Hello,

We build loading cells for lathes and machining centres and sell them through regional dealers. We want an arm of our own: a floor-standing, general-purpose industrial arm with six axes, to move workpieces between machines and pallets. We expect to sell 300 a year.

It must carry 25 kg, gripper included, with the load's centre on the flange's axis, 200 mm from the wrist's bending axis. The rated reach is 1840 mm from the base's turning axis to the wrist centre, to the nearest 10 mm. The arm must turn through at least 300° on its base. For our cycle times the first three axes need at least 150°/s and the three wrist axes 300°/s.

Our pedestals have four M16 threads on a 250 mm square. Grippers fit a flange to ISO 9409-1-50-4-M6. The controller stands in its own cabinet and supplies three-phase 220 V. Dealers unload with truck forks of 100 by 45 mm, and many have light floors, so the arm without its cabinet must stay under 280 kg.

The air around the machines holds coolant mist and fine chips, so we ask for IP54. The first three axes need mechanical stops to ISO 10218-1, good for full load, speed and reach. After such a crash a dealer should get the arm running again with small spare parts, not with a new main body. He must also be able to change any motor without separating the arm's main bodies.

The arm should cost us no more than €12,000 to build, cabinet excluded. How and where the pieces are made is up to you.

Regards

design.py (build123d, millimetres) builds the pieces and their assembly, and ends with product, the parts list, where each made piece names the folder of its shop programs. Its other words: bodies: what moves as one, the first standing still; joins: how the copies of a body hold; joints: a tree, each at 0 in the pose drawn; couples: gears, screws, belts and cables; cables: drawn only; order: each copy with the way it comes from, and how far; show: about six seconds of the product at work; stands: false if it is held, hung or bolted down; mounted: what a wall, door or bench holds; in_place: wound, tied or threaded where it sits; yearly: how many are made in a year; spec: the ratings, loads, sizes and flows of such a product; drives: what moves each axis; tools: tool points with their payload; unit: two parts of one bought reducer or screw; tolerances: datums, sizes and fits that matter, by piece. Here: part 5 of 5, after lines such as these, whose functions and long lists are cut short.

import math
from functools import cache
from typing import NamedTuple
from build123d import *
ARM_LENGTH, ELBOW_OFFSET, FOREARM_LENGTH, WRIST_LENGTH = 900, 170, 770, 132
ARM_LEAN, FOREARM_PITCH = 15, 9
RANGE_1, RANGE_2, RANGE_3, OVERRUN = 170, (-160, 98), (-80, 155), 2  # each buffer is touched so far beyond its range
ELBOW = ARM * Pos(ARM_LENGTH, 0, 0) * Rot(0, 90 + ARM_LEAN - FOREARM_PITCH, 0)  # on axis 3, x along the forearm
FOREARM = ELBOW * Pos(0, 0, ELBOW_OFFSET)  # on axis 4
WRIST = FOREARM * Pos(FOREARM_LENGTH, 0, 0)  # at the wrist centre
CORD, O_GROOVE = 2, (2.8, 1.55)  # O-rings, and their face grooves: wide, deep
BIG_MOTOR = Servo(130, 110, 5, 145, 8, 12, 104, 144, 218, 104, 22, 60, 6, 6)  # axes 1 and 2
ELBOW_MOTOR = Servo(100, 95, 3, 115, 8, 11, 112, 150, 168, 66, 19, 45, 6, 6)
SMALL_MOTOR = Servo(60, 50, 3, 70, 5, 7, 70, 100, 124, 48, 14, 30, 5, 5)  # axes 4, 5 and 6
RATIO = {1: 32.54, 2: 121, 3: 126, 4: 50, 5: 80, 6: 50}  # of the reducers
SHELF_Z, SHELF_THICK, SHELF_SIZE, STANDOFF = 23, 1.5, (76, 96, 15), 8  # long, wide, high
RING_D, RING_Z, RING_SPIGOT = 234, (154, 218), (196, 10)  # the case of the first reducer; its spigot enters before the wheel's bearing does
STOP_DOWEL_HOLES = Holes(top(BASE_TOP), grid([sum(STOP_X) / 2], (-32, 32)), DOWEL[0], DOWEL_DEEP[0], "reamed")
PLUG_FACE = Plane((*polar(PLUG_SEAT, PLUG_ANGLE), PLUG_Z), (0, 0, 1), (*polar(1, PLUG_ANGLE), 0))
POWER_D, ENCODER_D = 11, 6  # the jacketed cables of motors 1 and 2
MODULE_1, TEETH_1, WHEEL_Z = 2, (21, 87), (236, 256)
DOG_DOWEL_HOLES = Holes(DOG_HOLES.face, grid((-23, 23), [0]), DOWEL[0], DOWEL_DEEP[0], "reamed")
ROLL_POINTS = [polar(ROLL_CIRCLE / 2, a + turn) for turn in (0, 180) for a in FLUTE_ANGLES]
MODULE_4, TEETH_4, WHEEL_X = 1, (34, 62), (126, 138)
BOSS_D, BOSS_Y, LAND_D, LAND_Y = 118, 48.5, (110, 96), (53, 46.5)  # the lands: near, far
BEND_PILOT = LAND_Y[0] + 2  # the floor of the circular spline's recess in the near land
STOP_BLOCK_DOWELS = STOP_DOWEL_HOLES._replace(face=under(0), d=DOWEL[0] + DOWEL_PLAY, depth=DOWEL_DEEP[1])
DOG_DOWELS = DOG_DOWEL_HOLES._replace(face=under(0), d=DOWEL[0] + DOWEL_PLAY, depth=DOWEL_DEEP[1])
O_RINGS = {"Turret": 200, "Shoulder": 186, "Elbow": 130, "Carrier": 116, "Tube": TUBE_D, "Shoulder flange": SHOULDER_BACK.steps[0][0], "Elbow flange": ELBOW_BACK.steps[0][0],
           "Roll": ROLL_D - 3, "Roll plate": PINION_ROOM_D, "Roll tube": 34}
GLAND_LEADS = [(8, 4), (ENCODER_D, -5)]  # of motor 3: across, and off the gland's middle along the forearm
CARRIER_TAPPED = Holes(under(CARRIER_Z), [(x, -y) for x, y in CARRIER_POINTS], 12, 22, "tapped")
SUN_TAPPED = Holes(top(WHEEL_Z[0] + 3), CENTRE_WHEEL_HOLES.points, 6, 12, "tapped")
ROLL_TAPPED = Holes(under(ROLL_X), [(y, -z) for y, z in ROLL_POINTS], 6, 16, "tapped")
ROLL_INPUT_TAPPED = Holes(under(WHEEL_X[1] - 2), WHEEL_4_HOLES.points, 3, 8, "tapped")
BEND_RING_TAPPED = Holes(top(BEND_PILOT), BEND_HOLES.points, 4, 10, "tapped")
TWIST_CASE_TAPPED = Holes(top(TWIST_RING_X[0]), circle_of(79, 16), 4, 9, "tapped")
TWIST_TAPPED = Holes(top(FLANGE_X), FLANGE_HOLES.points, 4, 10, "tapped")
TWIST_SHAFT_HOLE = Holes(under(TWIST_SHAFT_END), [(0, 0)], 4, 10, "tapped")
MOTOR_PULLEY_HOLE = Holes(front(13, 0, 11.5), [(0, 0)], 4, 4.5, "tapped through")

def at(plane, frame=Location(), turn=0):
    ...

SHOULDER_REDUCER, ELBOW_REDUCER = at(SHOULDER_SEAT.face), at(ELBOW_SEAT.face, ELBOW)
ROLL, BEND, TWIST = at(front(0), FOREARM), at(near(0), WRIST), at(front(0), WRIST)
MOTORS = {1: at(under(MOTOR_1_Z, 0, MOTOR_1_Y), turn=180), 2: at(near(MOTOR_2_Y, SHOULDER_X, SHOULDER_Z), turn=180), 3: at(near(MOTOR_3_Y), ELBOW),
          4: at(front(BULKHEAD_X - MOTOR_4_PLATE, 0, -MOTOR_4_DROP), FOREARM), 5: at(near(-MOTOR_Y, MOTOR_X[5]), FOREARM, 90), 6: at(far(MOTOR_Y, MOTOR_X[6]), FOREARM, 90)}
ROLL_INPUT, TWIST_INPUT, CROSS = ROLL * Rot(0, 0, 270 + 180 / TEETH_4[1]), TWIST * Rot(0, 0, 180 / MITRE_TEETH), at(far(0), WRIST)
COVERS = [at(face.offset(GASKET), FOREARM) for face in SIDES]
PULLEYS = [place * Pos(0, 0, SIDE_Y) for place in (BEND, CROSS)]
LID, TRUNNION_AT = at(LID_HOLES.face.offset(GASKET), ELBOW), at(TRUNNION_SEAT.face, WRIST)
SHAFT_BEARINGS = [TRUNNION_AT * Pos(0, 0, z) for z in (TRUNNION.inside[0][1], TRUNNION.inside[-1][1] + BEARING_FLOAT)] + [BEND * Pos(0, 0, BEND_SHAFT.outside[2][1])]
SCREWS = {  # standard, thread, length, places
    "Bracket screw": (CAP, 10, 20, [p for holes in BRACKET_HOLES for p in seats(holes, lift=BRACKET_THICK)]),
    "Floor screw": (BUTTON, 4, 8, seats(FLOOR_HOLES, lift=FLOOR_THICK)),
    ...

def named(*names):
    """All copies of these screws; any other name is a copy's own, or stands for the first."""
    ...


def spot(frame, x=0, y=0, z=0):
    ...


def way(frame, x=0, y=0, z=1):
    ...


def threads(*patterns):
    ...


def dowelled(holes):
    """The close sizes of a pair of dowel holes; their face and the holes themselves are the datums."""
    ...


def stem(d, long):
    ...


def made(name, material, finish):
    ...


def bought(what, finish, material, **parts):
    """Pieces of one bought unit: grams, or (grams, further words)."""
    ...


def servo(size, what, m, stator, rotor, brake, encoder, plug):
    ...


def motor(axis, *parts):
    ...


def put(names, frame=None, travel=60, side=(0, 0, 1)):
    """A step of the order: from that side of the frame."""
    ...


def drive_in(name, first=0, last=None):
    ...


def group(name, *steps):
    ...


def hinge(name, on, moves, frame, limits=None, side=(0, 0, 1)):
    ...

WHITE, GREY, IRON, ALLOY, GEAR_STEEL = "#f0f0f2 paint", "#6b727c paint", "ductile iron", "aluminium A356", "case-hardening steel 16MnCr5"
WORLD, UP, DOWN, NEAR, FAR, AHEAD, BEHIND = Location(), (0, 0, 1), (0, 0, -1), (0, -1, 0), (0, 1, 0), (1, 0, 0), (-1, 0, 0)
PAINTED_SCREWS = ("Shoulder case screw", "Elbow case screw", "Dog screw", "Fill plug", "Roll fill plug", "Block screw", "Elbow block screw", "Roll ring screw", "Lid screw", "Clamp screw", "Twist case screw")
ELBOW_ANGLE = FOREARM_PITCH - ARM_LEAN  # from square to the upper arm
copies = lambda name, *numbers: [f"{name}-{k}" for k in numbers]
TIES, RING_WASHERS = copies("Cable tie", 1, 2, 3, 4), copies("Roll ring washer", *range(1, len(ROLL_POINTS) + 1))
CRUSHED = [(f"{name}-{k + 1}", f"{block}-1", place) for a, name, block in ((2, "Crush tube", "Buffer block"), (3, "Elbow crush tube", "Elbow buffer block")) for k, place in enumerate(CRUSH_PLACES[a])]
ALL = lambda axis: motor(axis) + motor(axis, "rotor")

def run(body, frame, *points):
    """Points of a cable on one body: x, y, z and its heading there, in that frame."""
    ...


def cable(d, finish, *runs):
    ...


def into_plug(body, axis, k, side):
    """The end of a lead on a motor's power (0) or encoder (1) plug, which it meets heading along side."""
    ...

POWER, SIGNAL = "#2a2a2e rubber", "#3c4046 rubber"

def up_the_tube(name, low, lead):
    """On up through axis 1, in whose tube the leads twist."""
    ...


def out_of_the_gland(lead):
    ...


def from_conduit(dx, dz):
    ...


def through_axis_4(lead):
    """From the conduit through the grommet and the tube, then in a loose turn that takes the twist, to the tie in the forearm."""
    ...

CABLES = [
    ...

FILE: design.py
    cable(ENCODER_D, SIGNAL, up_the_tube("signal 1", 24, 1), run("turret", WORLD, (28, 30, 374, 0.9, 0.3, 0.2), (73, 75, 384, 0, 1, 0.2), (69, 149, 448, -0.4, 1, 0.6)), into_plug("turret", 1, 1, AHEAD)),
    cable(POWER_D, POWER, up_the_tube("power 2", 49, 2), run("turret", WORLD, (43, 26, 358, 1.1, 0.4, -0.1), (83, 75, 352, 0.3, 0.8, 0.2), (91, 124, 362, 0.2, 0.8, 0.1)), into_plug("turret", 2, 0, BEHIND)),
    cable(ENCODER_D, SIGNAL, up_the_tube("signal 2", 62, 3), run("turret", WORLD, (48, 20, 349, 1.5, 1, 0.1), (89, 73, 340, 0, 1, 0.2), (101, 174, 352, 0.3, 1, 0.5)), into_plug("turret", 2, 1, BEHIND)),
    cable(GLAND_LEADS[0][0], POWER, out_of_the_gland(0), run("elbow", ELBOW, (42, 136, 132, -0.6, 0.35, -0.7)), into_plug("elbow", 3, 0, DOWN)),
    cable(ENCODER_D, SIGNAL, out_of_the_gland(1), run("elbow", ELBOW, (36, 162, 140, -0.45, 0.6, -0.65)), into_plug("elbow", 3, 1, DOWN)),
    cable(4.5, POWER, from_conduit(-5, -6), into_plug("elbow", 4, 0, AHEAD)),
    cable(4, SIGNAL, from_conduit(-9, 0), run("elbow", ELBOW, (34, -24, 168, -1, 0.35, -0.2)), into_plug("elbow", 4, 1, AHEAD)),
    cable(4.5, POWER, through_axis_4(0), run("forearm", FOREARM, (470, 4, 42, *AHEAD), (548, 2, 42, *AHEAD)), into_plug("forearm", 5, 0, BEHIND)),
    cable(4, SIGNAL, through_axis_4(1), run("forearm", FOREARM, (470, 24, 40, *AHEAD), (548, 32, 40, *AHEAD)), into_plug("forearm", 5, 1, BEHIND)),
    cable(4.5, POWER, through_axis_4(2), into_plug("forearm", 6, 0, DOWN)),
    cable(4, SIGNAL, through_axis_4(3), into_plug("forearm", 6, 1, DOWN)),
]

product = {
    "name": "Six-axis industrial arm, 25 kg, 1840 mm",
    "yearly": 300,
    "pieces": {
        **made("Base", IRON, GREY), **made("Turret", IRON, WHITE), **made("Upper arm", IRON, WHITE),
        **made("Elbow", ALLOY, WHITE), **made("Elbow lid", ALLOY, WHITE), **made("Forearm", ALLOY, WHITE), **made("Side cover", ALLOY, WHITE), **made("Wrist body", ALLOY, WHITE),
        **made("Right bracket", "mild steel S235", GREY), **made("Left bracket", "mild steel S235", GREY), **made("Connector plate", "mild steel S235", GREY),
        **made("Battery shelf", "galvanised steel DX51D", "zinc steel"), **made("Battery board", "FR4", "green plastic"), **made("Zero mark", "stainless steel 304", "stainless steel"),
        **made("Plate gasket", "rubber NBR", "black rubber"), **made("Floor plate", "galvanised steel DX51D", "zinc steel"), **made("Motor plate", "mild steel S235", "zinc steel"), **made("Bearing cap", "mild steel S235", "zinc steel"), **made("Cover gasket", "rubber NBR", "#c8c8cc rubber"),
        **made("Stop block", "alloy steel 42CrMo4", GREY), **made("Stop dog", "alloy steel 42CrMo4", WHITE), **made("Roll motor plate", "aluminium 6061-T6", "aluminium"),
        **made("Cable tube", "steel C45", "blackened steel"), **made("Cable bush", "acetal (POM)", "black plastic"), **made("Roll tube", "steel C45", "blackened steel"),
        **made("Shoulder motor flange", "steel C45", WHITE), **made("Elbow motor flange", "steel C45", WHITE),
        **made("Trunnion", "steel C45", "blackened steel"), **made("Cross shaft", "alloy steel 42CrMo4", "steel"), **made("Tool flange", "alloy steel 42CrMo4", "blackened steel"),
        **made("Centre wheel", "alloy steel 42CrMo4", "steel"), **made("Turret pinion", GEAR_STEEL, "steel"), **made("Roll wheel", GEAR_STEEL, "steel"), **made("Roll pinion", GEAR_STEEL, "steel"),
        **made("Wrist pulley", "aluminium 6061-T6", "aluminium"), **made("Shoulder clamp", "PA12", "white plastic"), **made("Elbow clamp", "PA12", "white plastic"),
        **made("Lid gasket", "rubber NBR", "#c8c8cc rubber"), **made("Bearing spacer", "steel C45", "steel"), **made("Harness bracket", "galvanised steel DX51D", "zinc steel"),
        **made("Buffer block", "steel C45", WHITE), **made("Tie bracket", "galvanised steel DX51D", "zinc steel"),
        **made("Bend shaft", "alloy steel 42CrMo4", "steel"), **made("Bend housing", "aluminium 6061-T6", "aluminium"),
        **made("Elbow buffer block", "alloy steel 42CrMo4", WHITE), **made("Crush tube", "structural steel S355", WHITE), **made("Elbow crush tube", "mild steel S235", WHITE),
        **servo("Big", "130 frame, 3 kW, 14.3 N m (43 peak), 2000 rpm (4000 at most)", BIG_MOTOR, 8200, 3100, 2100, 500, 120),
        **servo("Elbow", "100 frame, 1.5 kW, 4.8 N m (14.3 peak), 3000 rpm (5000 at most)", ELBOW_MOTOR, 3700, 1300, 900, 150, 12),
        **servo("Small", "60 frame, 400 W, 1.27 N m (3.8 peak), 3000 rpm (6000 at most)", SMALL_MOTOR, 850, 320, 380, 60, 10),

        **bought("hollow two-stage cycloidal reducer, 32.54:1, 980 N m, with angular-contact main bearings", "steel", "steel", Turret_reducer_case=(8600, {"finish": GREY}),
                 Turret_reducer_carrier=(9800, {"threads": threads(CARRIER_TAPPED)}), Turret_reducer_sun=(1400, {"threads": threads(SUN_TAPPED)})),
        **bought("two-stage cycloidal reducer, 121:1, 1225 N m, with angular-contact main bearings", "steel", "steel",
                 Shoulder_reducer_case=(4700, {"finish": WHITE}), Shoulder_reducer_carrier=9200, Shoulder_input_gear=700),
        **bought("two-stage cycloidal reducer, 126:1, 412 N m, with angular-contact main bearings", "steel", "steel",
                 Elbow_reducer_case=(2300, {"finish": WHITE}), Elbow_reducer_carrier=4000, Elbow_input_gear=280),
        **bought("hollow strain wave reducer, size 32, 50:1, 99 N m, with crossed-roller bearing", "steel", "steel", Roll_reducer_ring=(1200, {"threads": threads(ROLL_TAPPED)}),
                 Roll_reducer_output=1500, Roll_wave_generator=(550, {"threads": threads(ROLL_INPUT_TAPPED)})),
        **bought("strain wave reducer, hat-type simple unit, size 25, 80:1, 82 N m (178 peak), 110 x 34, with crossed-roller bearing, bore 12 with keyway", "steel", "steel",
                 Bend_reducer_ring=(540, {"threads": threads(BEND_RING_TAPPED)}), Bend_reducer_output=570, Bend_wave_generator=200),
        **bought("strain wave reducer, size 25, 50:1, 51 N m, with input shaft and crossed-roller bearing", "steel", "steel",
                 Twist_reducer_case=(1080, {"finish": WHITE, "threads": threads(TWIST_CASE_TAPPED)}), Twist_bearing_ring=(70, {"finish": "blackened steel"}),
                 Twist_reducer_output=(380, {"threads": threads(TWIST_TAPPED)}), Twist_wave_generator=(330, {"threads": threads(TWIST_SHAFT_HOLE)})),
        **bought("mitre gear, module 1.5, 20 teeth, hardened, bore 10 with keyway", "steel", "steel", Mitre_gear=35),
        **bought("timing pulley HTD 5M, 30 teeth, flanged, bore 14 with keyway", "aluminium", "aluminium", Motor_pulley=(60, {"threads": threads(MOTOR_PULLEY_HOLE)})),
        **bought("timing belt HTD 450-5M-9", "black rubber", "rubber", Bend_belt=15), **bought("timing belt HTD 650-5M-9", "black rubber", "rubber", Twist_belt=22),
        **bought("ball bearing 6814 C3, 70 x 90 x 10", "steel", "steel", Wheel_bearing_inner=45, Wheel_bearing_outer=90),
        **bought("sealed ball bearing 6811, 55 x 72 x 9", "steel", "steel", Support_bearing_inner=28, Support_bearing_outer=55),
        **bought("sealed ball bearing 6301, 12 x 37 x 12", "steel", "steel", Pilot_bearing_inner=16, Pilot_bearing_outer=44),
        **bought("sealed ball bearing 6901 C3, 12 x 24 x 6", "steel", "steel", Shaft_bearing_inner=3, Shaft_bearing_outer=7),
        **bought("radial shaft seal 60 x 75 x 8", "black rubber", "rubber NBR", Tube_seal=25), **bought("radial shaft seal 48 x 62 x 8, FKM", "black rubber", "rubber FKM", Pinion_seal=18),
        **bought("radial shaft seal 40 x 55 x 8", "black rubber", "rubber NBR", Shoulder_seal=16), **bought("radial shaft seal 30 x 42 x 7", "black rubber", "rubber NBR", Elbow_seal=9),
        **bought("radial shaft seal 55 x 68 x 8", "black rubber", "rubber NBR", Wrist_seal=19), **bought("radial shaft seal 15 x 21 x 3", "black rubber", "rubber NBR", Shaft_seal=1),
        **bought("radial shaft seal 38 x 48 x 4, FKM", "black rubber", "rubber FKM", Roll_pinion_seal=5), **bought("radial shaft seal 30 x 40 x 7", "black rubber", "rubber NBR", Roll_tube_seal=7),
        **bought("radial shaft seal 16 x 24 x 3", "black rubber", "rubber NBR", Bend_seal=1.3), **bought("shim DIN 988 12 x 18, 1.5 to 2 thick", "steel", "steel", Bend_shim=2.2),
        **{f"{name} O-ring": {"bought": f"ORING {d}x{CORD}", "material": "rubber NBR"} for name, d in O_RINGS.items()},
        **bought("parallel key DIN 6885 A 3 x 3 x 10", "steel", "steel", Gear_key=0.7), **bought("parallel key DIN 6885 A 4 x 4 x 10", "steel", "steel", Pulley_key=1.2),
        **bought("washer 6.6 x 30 x 3", "zinc steel", "steel", Pinion_washer=16), **bought("washer 4.3 x 20 x 1.5", "zinc steel", "steel", Pulley_washer=4),
        **bought("washer 4.3 x 15 x 1.5", "zinc steel", "steel", Mitre_washer=1.9),
        **bought("washer 5.3 x 20 x 2", "zinc steel", "steel", Roll_pinion_washer=4.6), "Roll ring washer": {"bought": "ISO7089 M6", "finish": WHITE},
        **bought("shim DIN 988 10 x 16, 0.1 to 1 thick", "steel", "steel", Mitre_shim=0.5), **bought("hardened dowel pin ISO 8734 12 m6 x 28", "steel", "steel", Dowel=25),
        **bought("polyurethane rubber disc, 18 x 2, 95 Shore A", "#a0a2a8 rubber", "rubber PU", Buffer=0.6),
        **bought("polyurethane rubber strip, 12 x 4, 12 long, 95 Shore A", "black rubber", "rubber PU", Stop_pad=0.7),
        **bought("cable tie 150 x 3.6, 180 N", "white plastic", "PA6", Cable_tie=0.6), **bought("cable tie 160 x 3.6, 180 N", "white plastic", "PA6", Harness_tie=0.5),
        **bought("cable tie 100 x 3.6, 180 N", "white plastic", "PA6", Wrist_tie=0.4), **bought("blanking plug for a 6 mm hole", "black plastic", "PA6", Blanking_plug=1),
        **bought("ring terminal M5 for 6 mm2, tinned", "zinc steel", "copper", Earth_lug=2), **bought("toothed lock washer DIN 6798 A 5.3", "zinc steel", "steel", Earth_washer=0.3),
        **bought("screw plug M16 x 1.5 with collar and seal", "zinc steel", "steel", Grease_plug=(40, {"threads": stem(16, 10)})),
        **bought("swivel conduit gland M36 x 1.5 for 22 mm conduit", "black plastic", "PA6", Conduit_gland=(70, {"threads": stem(36, 9)})),
        **bought("slit multi-hole cable grommet, 43 x 12", "black rubber", "rubber NBR", Harness_grommet=13), **bought("slit four-hole cable grommet, 26 x 10", "black rubber", "rubber NBR", Wrist_grommet=6),
        **bought("cable gland M25 x 1.5, bore 19, with slit two-hole seal", "black plastic", "PA6", Motor_gland=(18, {"threads": stem(25, 9)})),
        **bought("heavy connector, size 16 B, modular, 9 poles of 40 A and 12 of 10 A, 250 V, coded: bulkhead housing, pin insert and latched hood", "#aab2bc paint", "aluminium", Power_socket=280, Power_hood=400),
        **bought("heavy connector, size 16 B, 72 poles, 10 A 250 V, coded: bulkhead housing, socket insert and latched hood", "#aab2bc paint", "aluminium", Base_socket=260, Hood=380),
        "Standoff": {"bought": f"STANDOFF M3x{STANDOFF}"},
        **{name: {"bought": f"{standard} M{d}x{length}", "finish": WHITE if name in PAINTED_SCREWS else "zinc steel"} for name, (standard, d, length, _) in SCREWS.items()},
    },
    "bodies": {
        "base": ["Base-1"],
        "turret": named("Turret", "Turret reducer case", "Turret O-ring", "Ring screw", "Wheel bearing outer", "Cable bush", "Harness grommet", "Blanking plug", "Tube seal", "Pinion seal", "Stop dog", "Dog screw", "Dowel-3", "Dowel-4",
                        "Turret motor screw", "Shoulder reducer case", "Shoulder O-ring", "Shoulder case screw", "Shoulder motor flange", "Shoulder seal", "Shoulder flange screw",
                        "Shoulder motor screw", "Fill plug-1", "Fill plug-2", "Shoulder flange O-ring", *motor(1), *motor(2)),
        "upper arm": named("Upper arm", "Shoulder reducer carrier", "Shoulder bolt", "Elbow reducer carrier", "Elbow bolt", "Shoulder clamp", "Elbow clamp", "Clamp screw",
                           "Buffer block", "Block screw", "Elbow buffer block", "Elbow block screw", *[tube for tube, *_ in CRUSHED], *copies("Buffer", 1, 2, 3, 4), "Fill plug-3", "Fill plug-4", *TIES),
        "elbow": named("Elbow", "Elbow reducer case", "Elbow O-ring", "Elbow case screw", "Elbow motor flange", "Elbow seal", "Elbow flange screw", "Elbow motor screw", "Fill plug-5", "Elbow flange O-ring", "Elbow lid", "Lid gasket",
                       "Lid screw", "Conduit gland", "Motor gland", "Roll motor plate", "Roll motor screw", "Roll plate screw", "Roll reducer ring", "Roll ring screw", *RING_WASHERS,
                       "Roll O-ring", "Roll plate O-ring", "Roll pinion seal", "Roll tube seal", "Roll fill plug", "Wrist grommet", *motor(3), *motor(4)),
        "forearm": named("Forearm", "Roll reducer output", "Roll bolt", "Roll tube", "Side cover-1", "Side cover-2", "Cover gasket-1", "Cover gasket-2", "Near cover screw", "Far cover screw",
                         "Motor plate-1", "Motor plate-2", "Bend motor screw", "Twist motor screw", "Bend plate screw", "Twist plate screw", "Bend belt", "Twist belt", "Bend reducer ring",
                         "Bend ring screw", "Bend housing", "Bend seal", "Shaft bearing outer-3", "Wrist seal", "Support bearing outer", "Bearing cap", "Cap screw", "Roll tube O-ring", "Tie bracket", "Tie bracket screw", "Wrist tie", *motor(5), *motor(6)),
        "wrist": named("Wrist body", "Bend reducer output", "Bend bolt", "Pilot bearing outer", "Trunnion", "Trunnion screw", "Support bearing inner", "Shaft bearing outer-1", "Shaft bearing outer-2",
                       "Twist reducer case", "Twist bearing ring", "Twist case screw", "Twist ring screw", "Shaft seal", "Fill plug-6", "Fill plug-7"),
        "flange": named("Tool flange", "Twist reducer output", "Tool flange screw"),
        "sun": named("Turret reducer sun", "Centre wheel", "Wheel screw", "Wheel bearing inner"),
        "rotor 1": named(*motor(1, "rotor"), "Turret pinion", "Pinion washer", "Pinion screw"),
        "rotor 2": named(*motor(2, "rotor"), "Shoulder input gear", "Input gear screw-1"),
        "rotor 3": named(*motor(3, "rotor"), "Elbow input gear", "Input gear screw-2"),
        "rotor 4": named(*motor(4, "rotor"), "Roll pinion", "Roll pinion washer", "Roll pinion screw"),
        "rotor 5": named(*motor(5, "rotor"), "Motor pulley-1", "Hub set screw-1"),
        "rotor 6": named(*motor(6, "rotor"), "Motor pulley-2", "Hub set screw-2"),
        "roll input": named("Roll wave generator", "Roll wheel", "Roll wheel screw"),
        "bend input": named("Bend shaft", "Bend wave generator", "Bend shim", "Pilot bearing inner", "Shaft bearing inner-3", "Pulley key-2", "Pulley key-3", "Wrist pulley-1", "Pulley washer-1", "Pulley screw-1"),
        "cross shaft": named("Cross shaft", "Bearing spacer", "Gear key", "Pulley key", "Mitre gear-1", "Mitre shim-1", "Shaft bearing inner-1", "Shaft bearing inner-2", "Wrist pulley-2", "Pulley washer-2", "Pulley screw-2"),
        "twist input": named("Twist wave generator", "Gear key-2", "Mitre gear-2", "Mitre shim-2", "Mitre washer", "Mitre screw"),
    },
    "joins": [[*named(a, b), "press"] for a, b in [
        *[(f"Standoff-{k}", "Battery shelf") for k in (1, 2, 3, 4)], ("Cable bush", "Turret"), ("Harness grommet", "Cable bush"), ("Tube seal", "Turret"), ("Pinion seal", "Turret"), ("Shoulder seal", "Shoulder motor flange"), ("Elbow seal", "Elbow motor flange"),
        ("Roll pinion seal", "Roll motor plate"), ("Roll tube seal", "Elbow"), ("Shaft seal", "Trunnion"), ("Wrist grommet", "Roll motor plate"), ("Blanking plug", "Harness grommet"),
        ("Dowel-1", "Base"), ("Dowel-2", "Base"), ("Dowel-3", "Turret"), ("Dowel-4", "Turret"),
        ("Wheel bearing inner", "Centre wheel"), ("Wrist seal", "Forearm"), ("Support bearing inner", "Trunnion"), ("Mitre gear-1", "Cross shaft"),
        ("Bend seal", "Bend housing"), ("Shaft bearing outer-3", "Bend housing"), ("Shaft bearing inner-3", "Bend shaft"), ("Pilot bearing inner", "Bend shaft"), ("Bend wave generator", "Bend shaft"),
        ("Shaft bearing outer-1", "Trunnion"), *[(f"Shaft bearing inner-{k}", "Cross shaft") for k in (1, 2)]]]
    + [[tie, f"{end} clamp-1", "tie"] for tie, end in zip(TIES, ("Shoulder", "Shoulder", "Elbow", "Elbow"))] + [[f"Harness tie-{k}", "Harness bracket-1", "tie"] for k in (1, 2)] + [["Wrist tie-1", "Tie bracket-1", "tie"]]
    + [[f"Stop pad-{k}", "Stop block-1", "glue"] for k in (1, 2)] + [[tube, other, "glue"] for k, (tube, block, _) in enumerate(CRUSHED) for other in (block, f"Buffer-{k + 1}")],
    "joints": [
        hinge("axis 1", "base", "turret", Pos(0, 0, sum(RING_Z) / 2), [-RANGE_1, RANGE_1]),
        hinge("axis 2", "turret", "upper arm", SHOULDER_REDUCER, [a - ARM_LEAN for a in RANGE_2]),
        hinge("axis 3", "upper arm", "elbow", ELBOW_REDUCER, [a - ELBOW_ANGLE for a in RANGE_3]),
        hinge("axis 4", "elbow", "forearm", ROLL * Pos(0, 0, 160), [-200, 200]),
        hinge("axis 5", "forearm", "wrist", WRIST, [-130, 130], NEAR),
        hinge("axis 6", "wrist", "flange", TWIST * Pos(0, 0, 110), [-360, 360]),
        # The ranges above are the controller's, from the pose as drawn; hard stops lie just beyond those of axes 1 to 3.
        hinge("sun", "turret", "sun", Pos(0, 0, WHEEL_Z[1])),
        hinge("rotor 1", "turret", "rotor 1", MOTORS[1], side=DOWN),
        *[hinge(f"rotor {a}", on, f"rotor {a}", MOTORS[a]) for a, on in ((2, "turret"), (3, "elbow"), (4, "elbow"), (5, "forearm"), (6, "forearm"))],
        hinge("roll input", "elbow", "roll input", ROLL * Pos(0, 0, 160)),
        hinge("bend input", "forearm", "bend input", SHAFT_BEARINGS[2]),
        hinge("cross shaft", "wrist", "cross shaft", TRUNNION_AT),
        hinge("twist input", "wrist", "twist input", TWIST * Pos(0, 0, 70)),
    ],
    "couples": [
        {"follows": "sun", "drive": "axis 1", "ratio": -RATIO[1], "between": named("Turret reducer sun", "Turret reducer carrier"), "unit": True},
        {"follows": "rotor 1", "drive": "sun", "ratio": -TEETH_1[1] / TEETH_1[0], "between": named("Turret pinion", "Centre wheel")},
        {"follows": "rotor 2", "drive": "axis 2", "ratio": RATIO[2], "between": named("Shoulder input gear", "Shoulder reducer carrier"), "unit": True},
        {"follows": "rotor 3", "drive": "axis 3", "ratio": -RATIO[3], "between": named("Elbow input gear", "Elbow reducer carrier"), "unit": True},
        {"follows": "roll input", "drive": "axis 4", "ratio": -RATIO[4], "between": named("Roll wave generator", "Roll reducer output"), "unit": True},
        {"follows": "rotor 4", "drive": "roll input", "ratio": -TEETH_4[1] / TEETH_4[0], "between": named("Roll pinion", "Roll wheel")},
        {"follows": "bend input", "drive": "axis 5", "ratio": -RATIO[5], "between": named("Bend wave generator", "Bend reducer output"), "unit": True},
        {"follows": "rotor 5", "drive": "bend input", "between": named("Motor pulley-1", "Wrist pulley-1"), "belt": "Bend belt-1"},
        {"follows": "twist input", "drive": "axis 6", "ratio": -RATIO[6], "between": named("Twist wave generator", "Twist reducer output"), "unit": True},
        {"follows": "cross shaft", "drive": "twist input", "ratio": -1, "between": named("Mitre gear-1", "Mitre gear-2")},
        # This belt passes axis 5, so motor 6 also turns once for each turn of the wrist
        {"follows": "rotor 6", "drive": "cross shaft", "between": named("Motor pulley-2", "Wrist pulley-2"), "belt": "Twist belt-1"},
    ],
    # Each rating is the lesser of the reducer's and what the motor gives through the gearing; the brakes hold the motors' rated torque.
    "drives": [{"joint": f"axis {a}", "by": motor(a, "stator", "rotor"), "rated": rated, "peak": peak, "speed": speed, "brake": True, **({"with": "axis 5"} if a == 6 else {})}
               for a, rated, peak, speed in ((1, 980, 2450, 170), (2, 1225, 3060, 170), (3, 412, 1030, 200), (4, 80, 240, 363), (5, 71, 178, 350), (6, 44, 127, 540))],
    "tools": [{"on": "Tool flange-1", "at": spot(WRIST, WRIST_LENGTH), "payload_kg": 25}],
    "cables": CABLES,
    # Axis 1 is built upside down, from the turret to the base. The harness is threaded before its ties, the wrist's grommet, the covers and the connector plate go on.
    "order": [
        put("Turret"), put("Cable bush", WORLD, 110, DOWN), put("Tube seal", WORLD, 70, DOWN),
        group("first reducer", put(["Turret reducer case", "Turret reducer carrier", "Turret reducer sun"]), put("Turret O-ring", WORLD, 30), put("Centre wheel", WORLD, 20), drive_in("Wheel screw"),
              put(["Wheel bearing inner", "Wheel bearing outer"], WORLD, 15)),
        put("@first reducer", WORLD, 70, DOWN), drive_in("Ring screw"),
        group("base", put("Base"), put("Carrier O-ring", WORLD, 15), put("Earth lug", WORLD, 130, DOWN), put("Earth washer", WORLD, 130, DOWN), drive_in("Earth screw")), put("@base", WORLD, 20, DOWN), drive_in("Carrier screw"),
        group("cable tube", put("Cable tube"), put("Tube O-ring", WORLD, 165)), put("@cable tube", WORLD, 290, DOWN), drive_in("Tube screw"), drive_in("Fill plug", 0, 1),
        put("Harness grommet", WORLD, 20), put("Blanking plug", WORLD, 16), put("Grease plug", at(PLUG_FACE), 30),
        put(copies("Dowel", 1, 2), WORLD, 20), group("stop block", put("Stop block"), put("Stop pad-1", WORLD, 10, FAR), put("Stop pad-2", WORLD, 10, NEAR)), put("@stop block", WORLD, 16), drive_in("Stop screw"),
        put(copies("Dowel", 3, 4), WORLD, 20, AHEAD), put("Stop dog", WORLD, 30, AHEAD), drive_in("Dog screw"),
        put("Zero mark", WORLD, 30, AHEAD), drive_in("Mark screw"), put("Pinion seal", WORLD, 30),
        group("motor 1", put(ALL(1)), put("Turret pinion", MOTORS[1], 65), put("Pinion washer", MOTORS[1], 10), drive_in("Pinion screw")),
        put("@motor 1", WORLD, 80), drive_in("Turret motor screw"),
        group("second reducer", put(["Shoulder reducer case", "Shoulder reducer carrier"]), put("Shoulder O-ring", SHOULDER_REDUCER, 55, DOWN)),
        put("@second reducer", WORLD, 90, NEAR), drive_in("Shoulder case screw"),
        group("upper arm", put("Upper arm"), put("Buffer block", WORLD, 20, FAR), drive_in("Block screw"), put("Elbow buffer block", WORLD, 20, FAR), drive_in("Elbow block screw"),
              *[step for k, (tube, _, place) in enumerate(CRUSHED) for step in (put(tube, place, 10), put(f"Buffer-{k + 1}", place, 10))],
              put(["Shoulder clamp", "Elbow clamp"], WORLD, 90, NEAR), drive_in("Clamp screw")),
        put("@upper arm", WORLD, 70, NEAR), drive_in("Shoulder bolt"),
        group("shoulder flange", put("Shoulder motor flange"), put("Shoulder seal", WORLD, 35, FAR), put("Shoulder flange O-ring", WORLD, 20, NEAR)), put("@shoulder flange", WORLD, 20, FAR), drive_in("Shoulder flange screw"),
        group("motor 2", put(ALL(2)), put("Shoulder input gear", MOTORS[2], 65), drive_in("Input gear screw", 0, 1)),
        put("@motor 2", WORLD, 130, FAR), drive_in("Shoulder motor screw"), drive_in("Fill plug", 1, 2), drive_in("Fill plug", 2, 3),
        group("wrist", put("Wrist body"),
              group("sixth reducer", put(["Twist reducer case", "Twist bearing ring", "Twist reducer output", "Twist wave generator"]), drive_in("Twist ring screw"),
                    put("Mitre shim-2", TWIST, 25, DOWN), put("Gear key-2", TWIST_INPUT, 10, AHEAD), put("Mitre gear-2", TWIST, 25, DOWN), put("Mitre washer", TWIST, 10, DOWN), drive_in("Mitre screw")),
              put("@sixth reducer", TWIST, 80), drive_in("Twist case screw"), put("Tool flange", TWIST, 20), drive_in("Tool flange screw"), drive_in("Fill plug", 5, 6), drive_in("Fill plug", 6, 7),
              put(["Bend reducer ring", "Bend reducer output"], BEND, 40), drive_in("Bend bolt")),
        group("bend input", put("Bend housing"), put(["Shaft bearing inner-3", "Shaft bearing outer-3"], BEND, 15, DOWN), put("Bend seal", BEND, 10, DOWN),
              group("bend shaft", put("Bend shaft"), put("Pulley key-2", BEND, 10, AHEAD), put("Bend wave generator", BEND, 40, DOWN), put("Bend shim", BEND, 20, DOWN),
                    put(["Pilot bearing inner", "Pilot bearing outer"], BEND, 20, DOWN)), put("@bend shaft", BEND, 30, DOWN), put("Pulley key-3", BEND, 10, AHEAD)),
        group("trunnion", put("Trunnion"), put(["Shaft bearing inner-1", "Shaft bearing outer-1"], CROSS, 15, DOWN), put("Shaft seal", CROSS, 35), put("Bearing spacer", CROSS, 40),
              put(["Shaft bearing inner-2", "Shaft bearing outer-2"], CROSS, 15),
              group("cross shaft", put("Cross shaft"), put("Mitre shim-1", CROSS, 25, DOWN), put("Gear key", CROSS, 10, AHEAD), put("Mitre gear-1", CROSS, 25, DOWN)), put("@cross shaft", CROSS, 60, DOWN), put("Pulley key", CROSS, 10, AHEAD)),
        *[group(f"motor {a}", put(ALL(a)), put(f"Motor plate-{a - 4}", MOTORS[a], 35), drive_in(f"{name} motor screw"), put(f"Motor pulley-{a - 4}", MOTORS[a], 30), drive_in("Hub set screw", a - 5, a - 4))
          for a, name in ((5, "Bend"), (6, "Twist"))],
        group("forearm", put("Forearm"), put("Wrist seal", CROSS, 25),
              {"put": ["@wrist"], "path": [[long * v for v in way(WRIST, *side)] for long, side in ((BEND_PILOT - LAND_Y[0] + 0.25, FAR), (130, AHEAD))]},  # along the fork, then sideways into its pilot
              put("@bend input", BEND, 55), drive_in("Bend ring screw"),
              put("@trunnion", CROSS, 65), drive_in("Trunnion screw"), put(["Support bearing inner", "Support bearing outer"], CROSS, 30), put("Bearing cap", CROSS, 20), drive_in("Cap screw"),
              *[step for k, (a, name) in enumerate(((5, "Bend"), (6, "Twist"))) for step in (
                  put(f"Wrist pulley-{k + 1}", PULLEYS[k], 20), put(f"Pulley washer-{k + 1}", PULLEYS[k], 10), drive_in("Pulley screw", k, k + 1),
                  put(f"@motor {a}", MOTORS[a], 145), drive_in(f"{name} plate screw"), {"put": [f"{name} belt-1"], "in_place": "wound"})],  # an endless belt, slipped on and tensioned by its motor plate
              put("Tie bracket", WORLD, 90, NEAR), drive_in("Tie bracket screw"),
              put("Roll tube", ROLL, 10, DOWN), put("Roll tube O-ring", ROLL, 70, DOWN), put(["Roll reducer ring", "Roll reducer output", "Roll wave generator"], ROLL, 75, DOWN), drive_in("Roll bolt"), put("Roll O-ring", ROLL, 35, DOWN),
              put("Roll wheel", ROLL, 35, DOWN), drive_in("Roll wheel screw")),
        group("roll plate", put("Roll motor plate"), put("Roll pinion seal", ROLL, 15, DOWN), put("Roll plate O-ring", ROLL, 15)),
        group("motor 4", put(ALL(4)), put("Roll pinion", ROLL, 35), put("Roll pinion washer", ROLL, 10), drive_in("Roll pinion screw")),
        group("third reducer", put(["Elbow reducer case", "Elbow reducer carrier"]), put("Elbow O-ring", ELBOW_REDUCER, 45, DOWN)),
        group("elbow", put("Elbow"), put("@third reducer", WORLD, 85, NEAR), drive_in("Elbow case screw"), put("@roll plate", ROLL, 180, DOWN), drive_in("Roll plate screw"),
              put("Roll tube seal", ROLL, 65), put("@forearm", ROLL, 70), *[put([w for w, (y, _) in zip(RING_WASHERS, ROLL_POINTS) if s * y > 0], WORLD, 35, (0, s, 0)) for s in (1, -1)],
              drive_in("Roll ring screw"), put("@motor 4", ROLL, 210, DOWN), drive_in("Roll motor screw"), drive_in("Roll fill plug", 0, 1), drive_in("Roll fill plug", 1, 2),
              put("Conduit gland", WORLD, 30, NEAR), put("Motor gland", WORLD, 30, FAR)),
        put("@elbow", WORLD, 60, FAR), drive_in("Elbow bolt"),
        group("elbow flange", put("Elbow motor flange"), put("Elbow seal", WORLD, 25, FAR), put("Elbow flange O-ring", WORLD, 20, NEAR)), put("@elbow flange", WORLD, 20, FAR), drive_in("Elbow flange screw"),
        group("motor 3", put(ALL(3)), put("Elbow input gear", MOTORS[3], 50), drive_in("Input gear screw", 1, 2)),
        put("@motor 3", WORLD, 100, FAR), drive_in("Elbow motor screw"), drive_in("Fill plug", 3, 4), drive_in("Fill plug", 4, 5),
        {"put": TIES + ["Wrist tie-1"], "in_place": "tied"},  # once the harness is threaded
        {"put": ["Wrist grommet-1"], "path": [[long * v for v in way(FOREARM, *side)] for long, side in ((14, BEHIND), (24, UP), (150, BEHIND))]},
        put("Lid gasket", LID, 10), put("Elbow lid", LID, 20), drive_in("Lid screw"),
        *[step for k, name in enumerate(("Near", "Far")) for step in (put(f"Cover gasket-{k + 1}", COVERS[k], 25), put(f"Side cover-{k + 1}", COVERS[k], 25), drive_in(f"{name} cover screw"))],
        group("connector plate", put("Connector plate"),
              group("shelf", put("Battery shelf"), put([f"Standoff-{k}" for k in (1, 2, 3, 4)], WORLD, 12, DOWN)),
              put("@shelf", WORLD, 20, AHEAD), drive_in("Shelf screw"), put("Battery board", WORLD, 15), drive_in("Board screw"),
              put("Harness bracket", WORLD, 20, AHEAD), drive_in("Harness screw"), {"put": ["Harness tie-1", "Harness tie-2"], "in_place": "tied"},
              put(["Power socket", "Power hood"], WORLD, 25, BEHIND), put(["Base socket", "Hood"], WORLD, 25, BEHIND), drive_in("Socket screw")),
        put("Plate gasket", WORLD, 10, BEHIND), put("@connector plate", WORLD, 95, BEHIND), drive_in("Plate screw"), put("Floor plate", WORLD, 15, DOWN), drive_in("Floor screw"),
        put(["Right bracket-1", "Left bracket-2"], WORLD, 30, NEAR), drive_in("Bracket screw", 0, 4), put(["Right bracket-2", "Left bracket-1"], WORLD, 30, FAR), drive_in("Bracket screw", 4, 8),
    ],
    "show": [
        {"move": {"axis 1": -50, "axis 2": -60, "axis 3": 10, "axis 5": -40}, "seconds": 1.2},
        {"move": {"axis 2": -75, "axis 3": 12, "axis 5": -36, "axis 6": 90}, "seconds": 0.6},
        {"move": {"axis 1": 20, "axis 2": -15, "axis 3": 10, "axis 4": 90, "axis 5": 60}, "seconds": 1.1},
        {"move": {"axis 1": 125, "axis 2": -60, "axis 3": 0, "axis 4": 180, "axis 5": 100, "axis 6": -270}, "seconds": 1.4},
        {"move": {f"axis {a}": 0 for a in range(1, 7)}, "seconds": 1.7},
    ],
    "tolerances": {"Base": dowelled(STOP_DOWEL_HOLES), "Stop block": dowelled(STOP_BLOCK_DOWELS), "Turret": dowelled(DOG_DOWEL_HOLES), "Stop dog": dowelled(DOG_DOWELS)},
    "stands": False,
    "mounted": ["Base-1"],
    # The payload's centre may lie 200 from axis 5: 50 N m, and 2.5 more for the wrist itself, of the rated 71.
    "spec": {"grams": 250000, "volts": 220, "ip": 54, "mates": [["Tool flange-1", "PCD 50"]],
             "loads": [{"on": "Tool flange-1", "newtons": 250, "way": [0, 0, -1], "at": spot(WRIST, 200)}]},
}
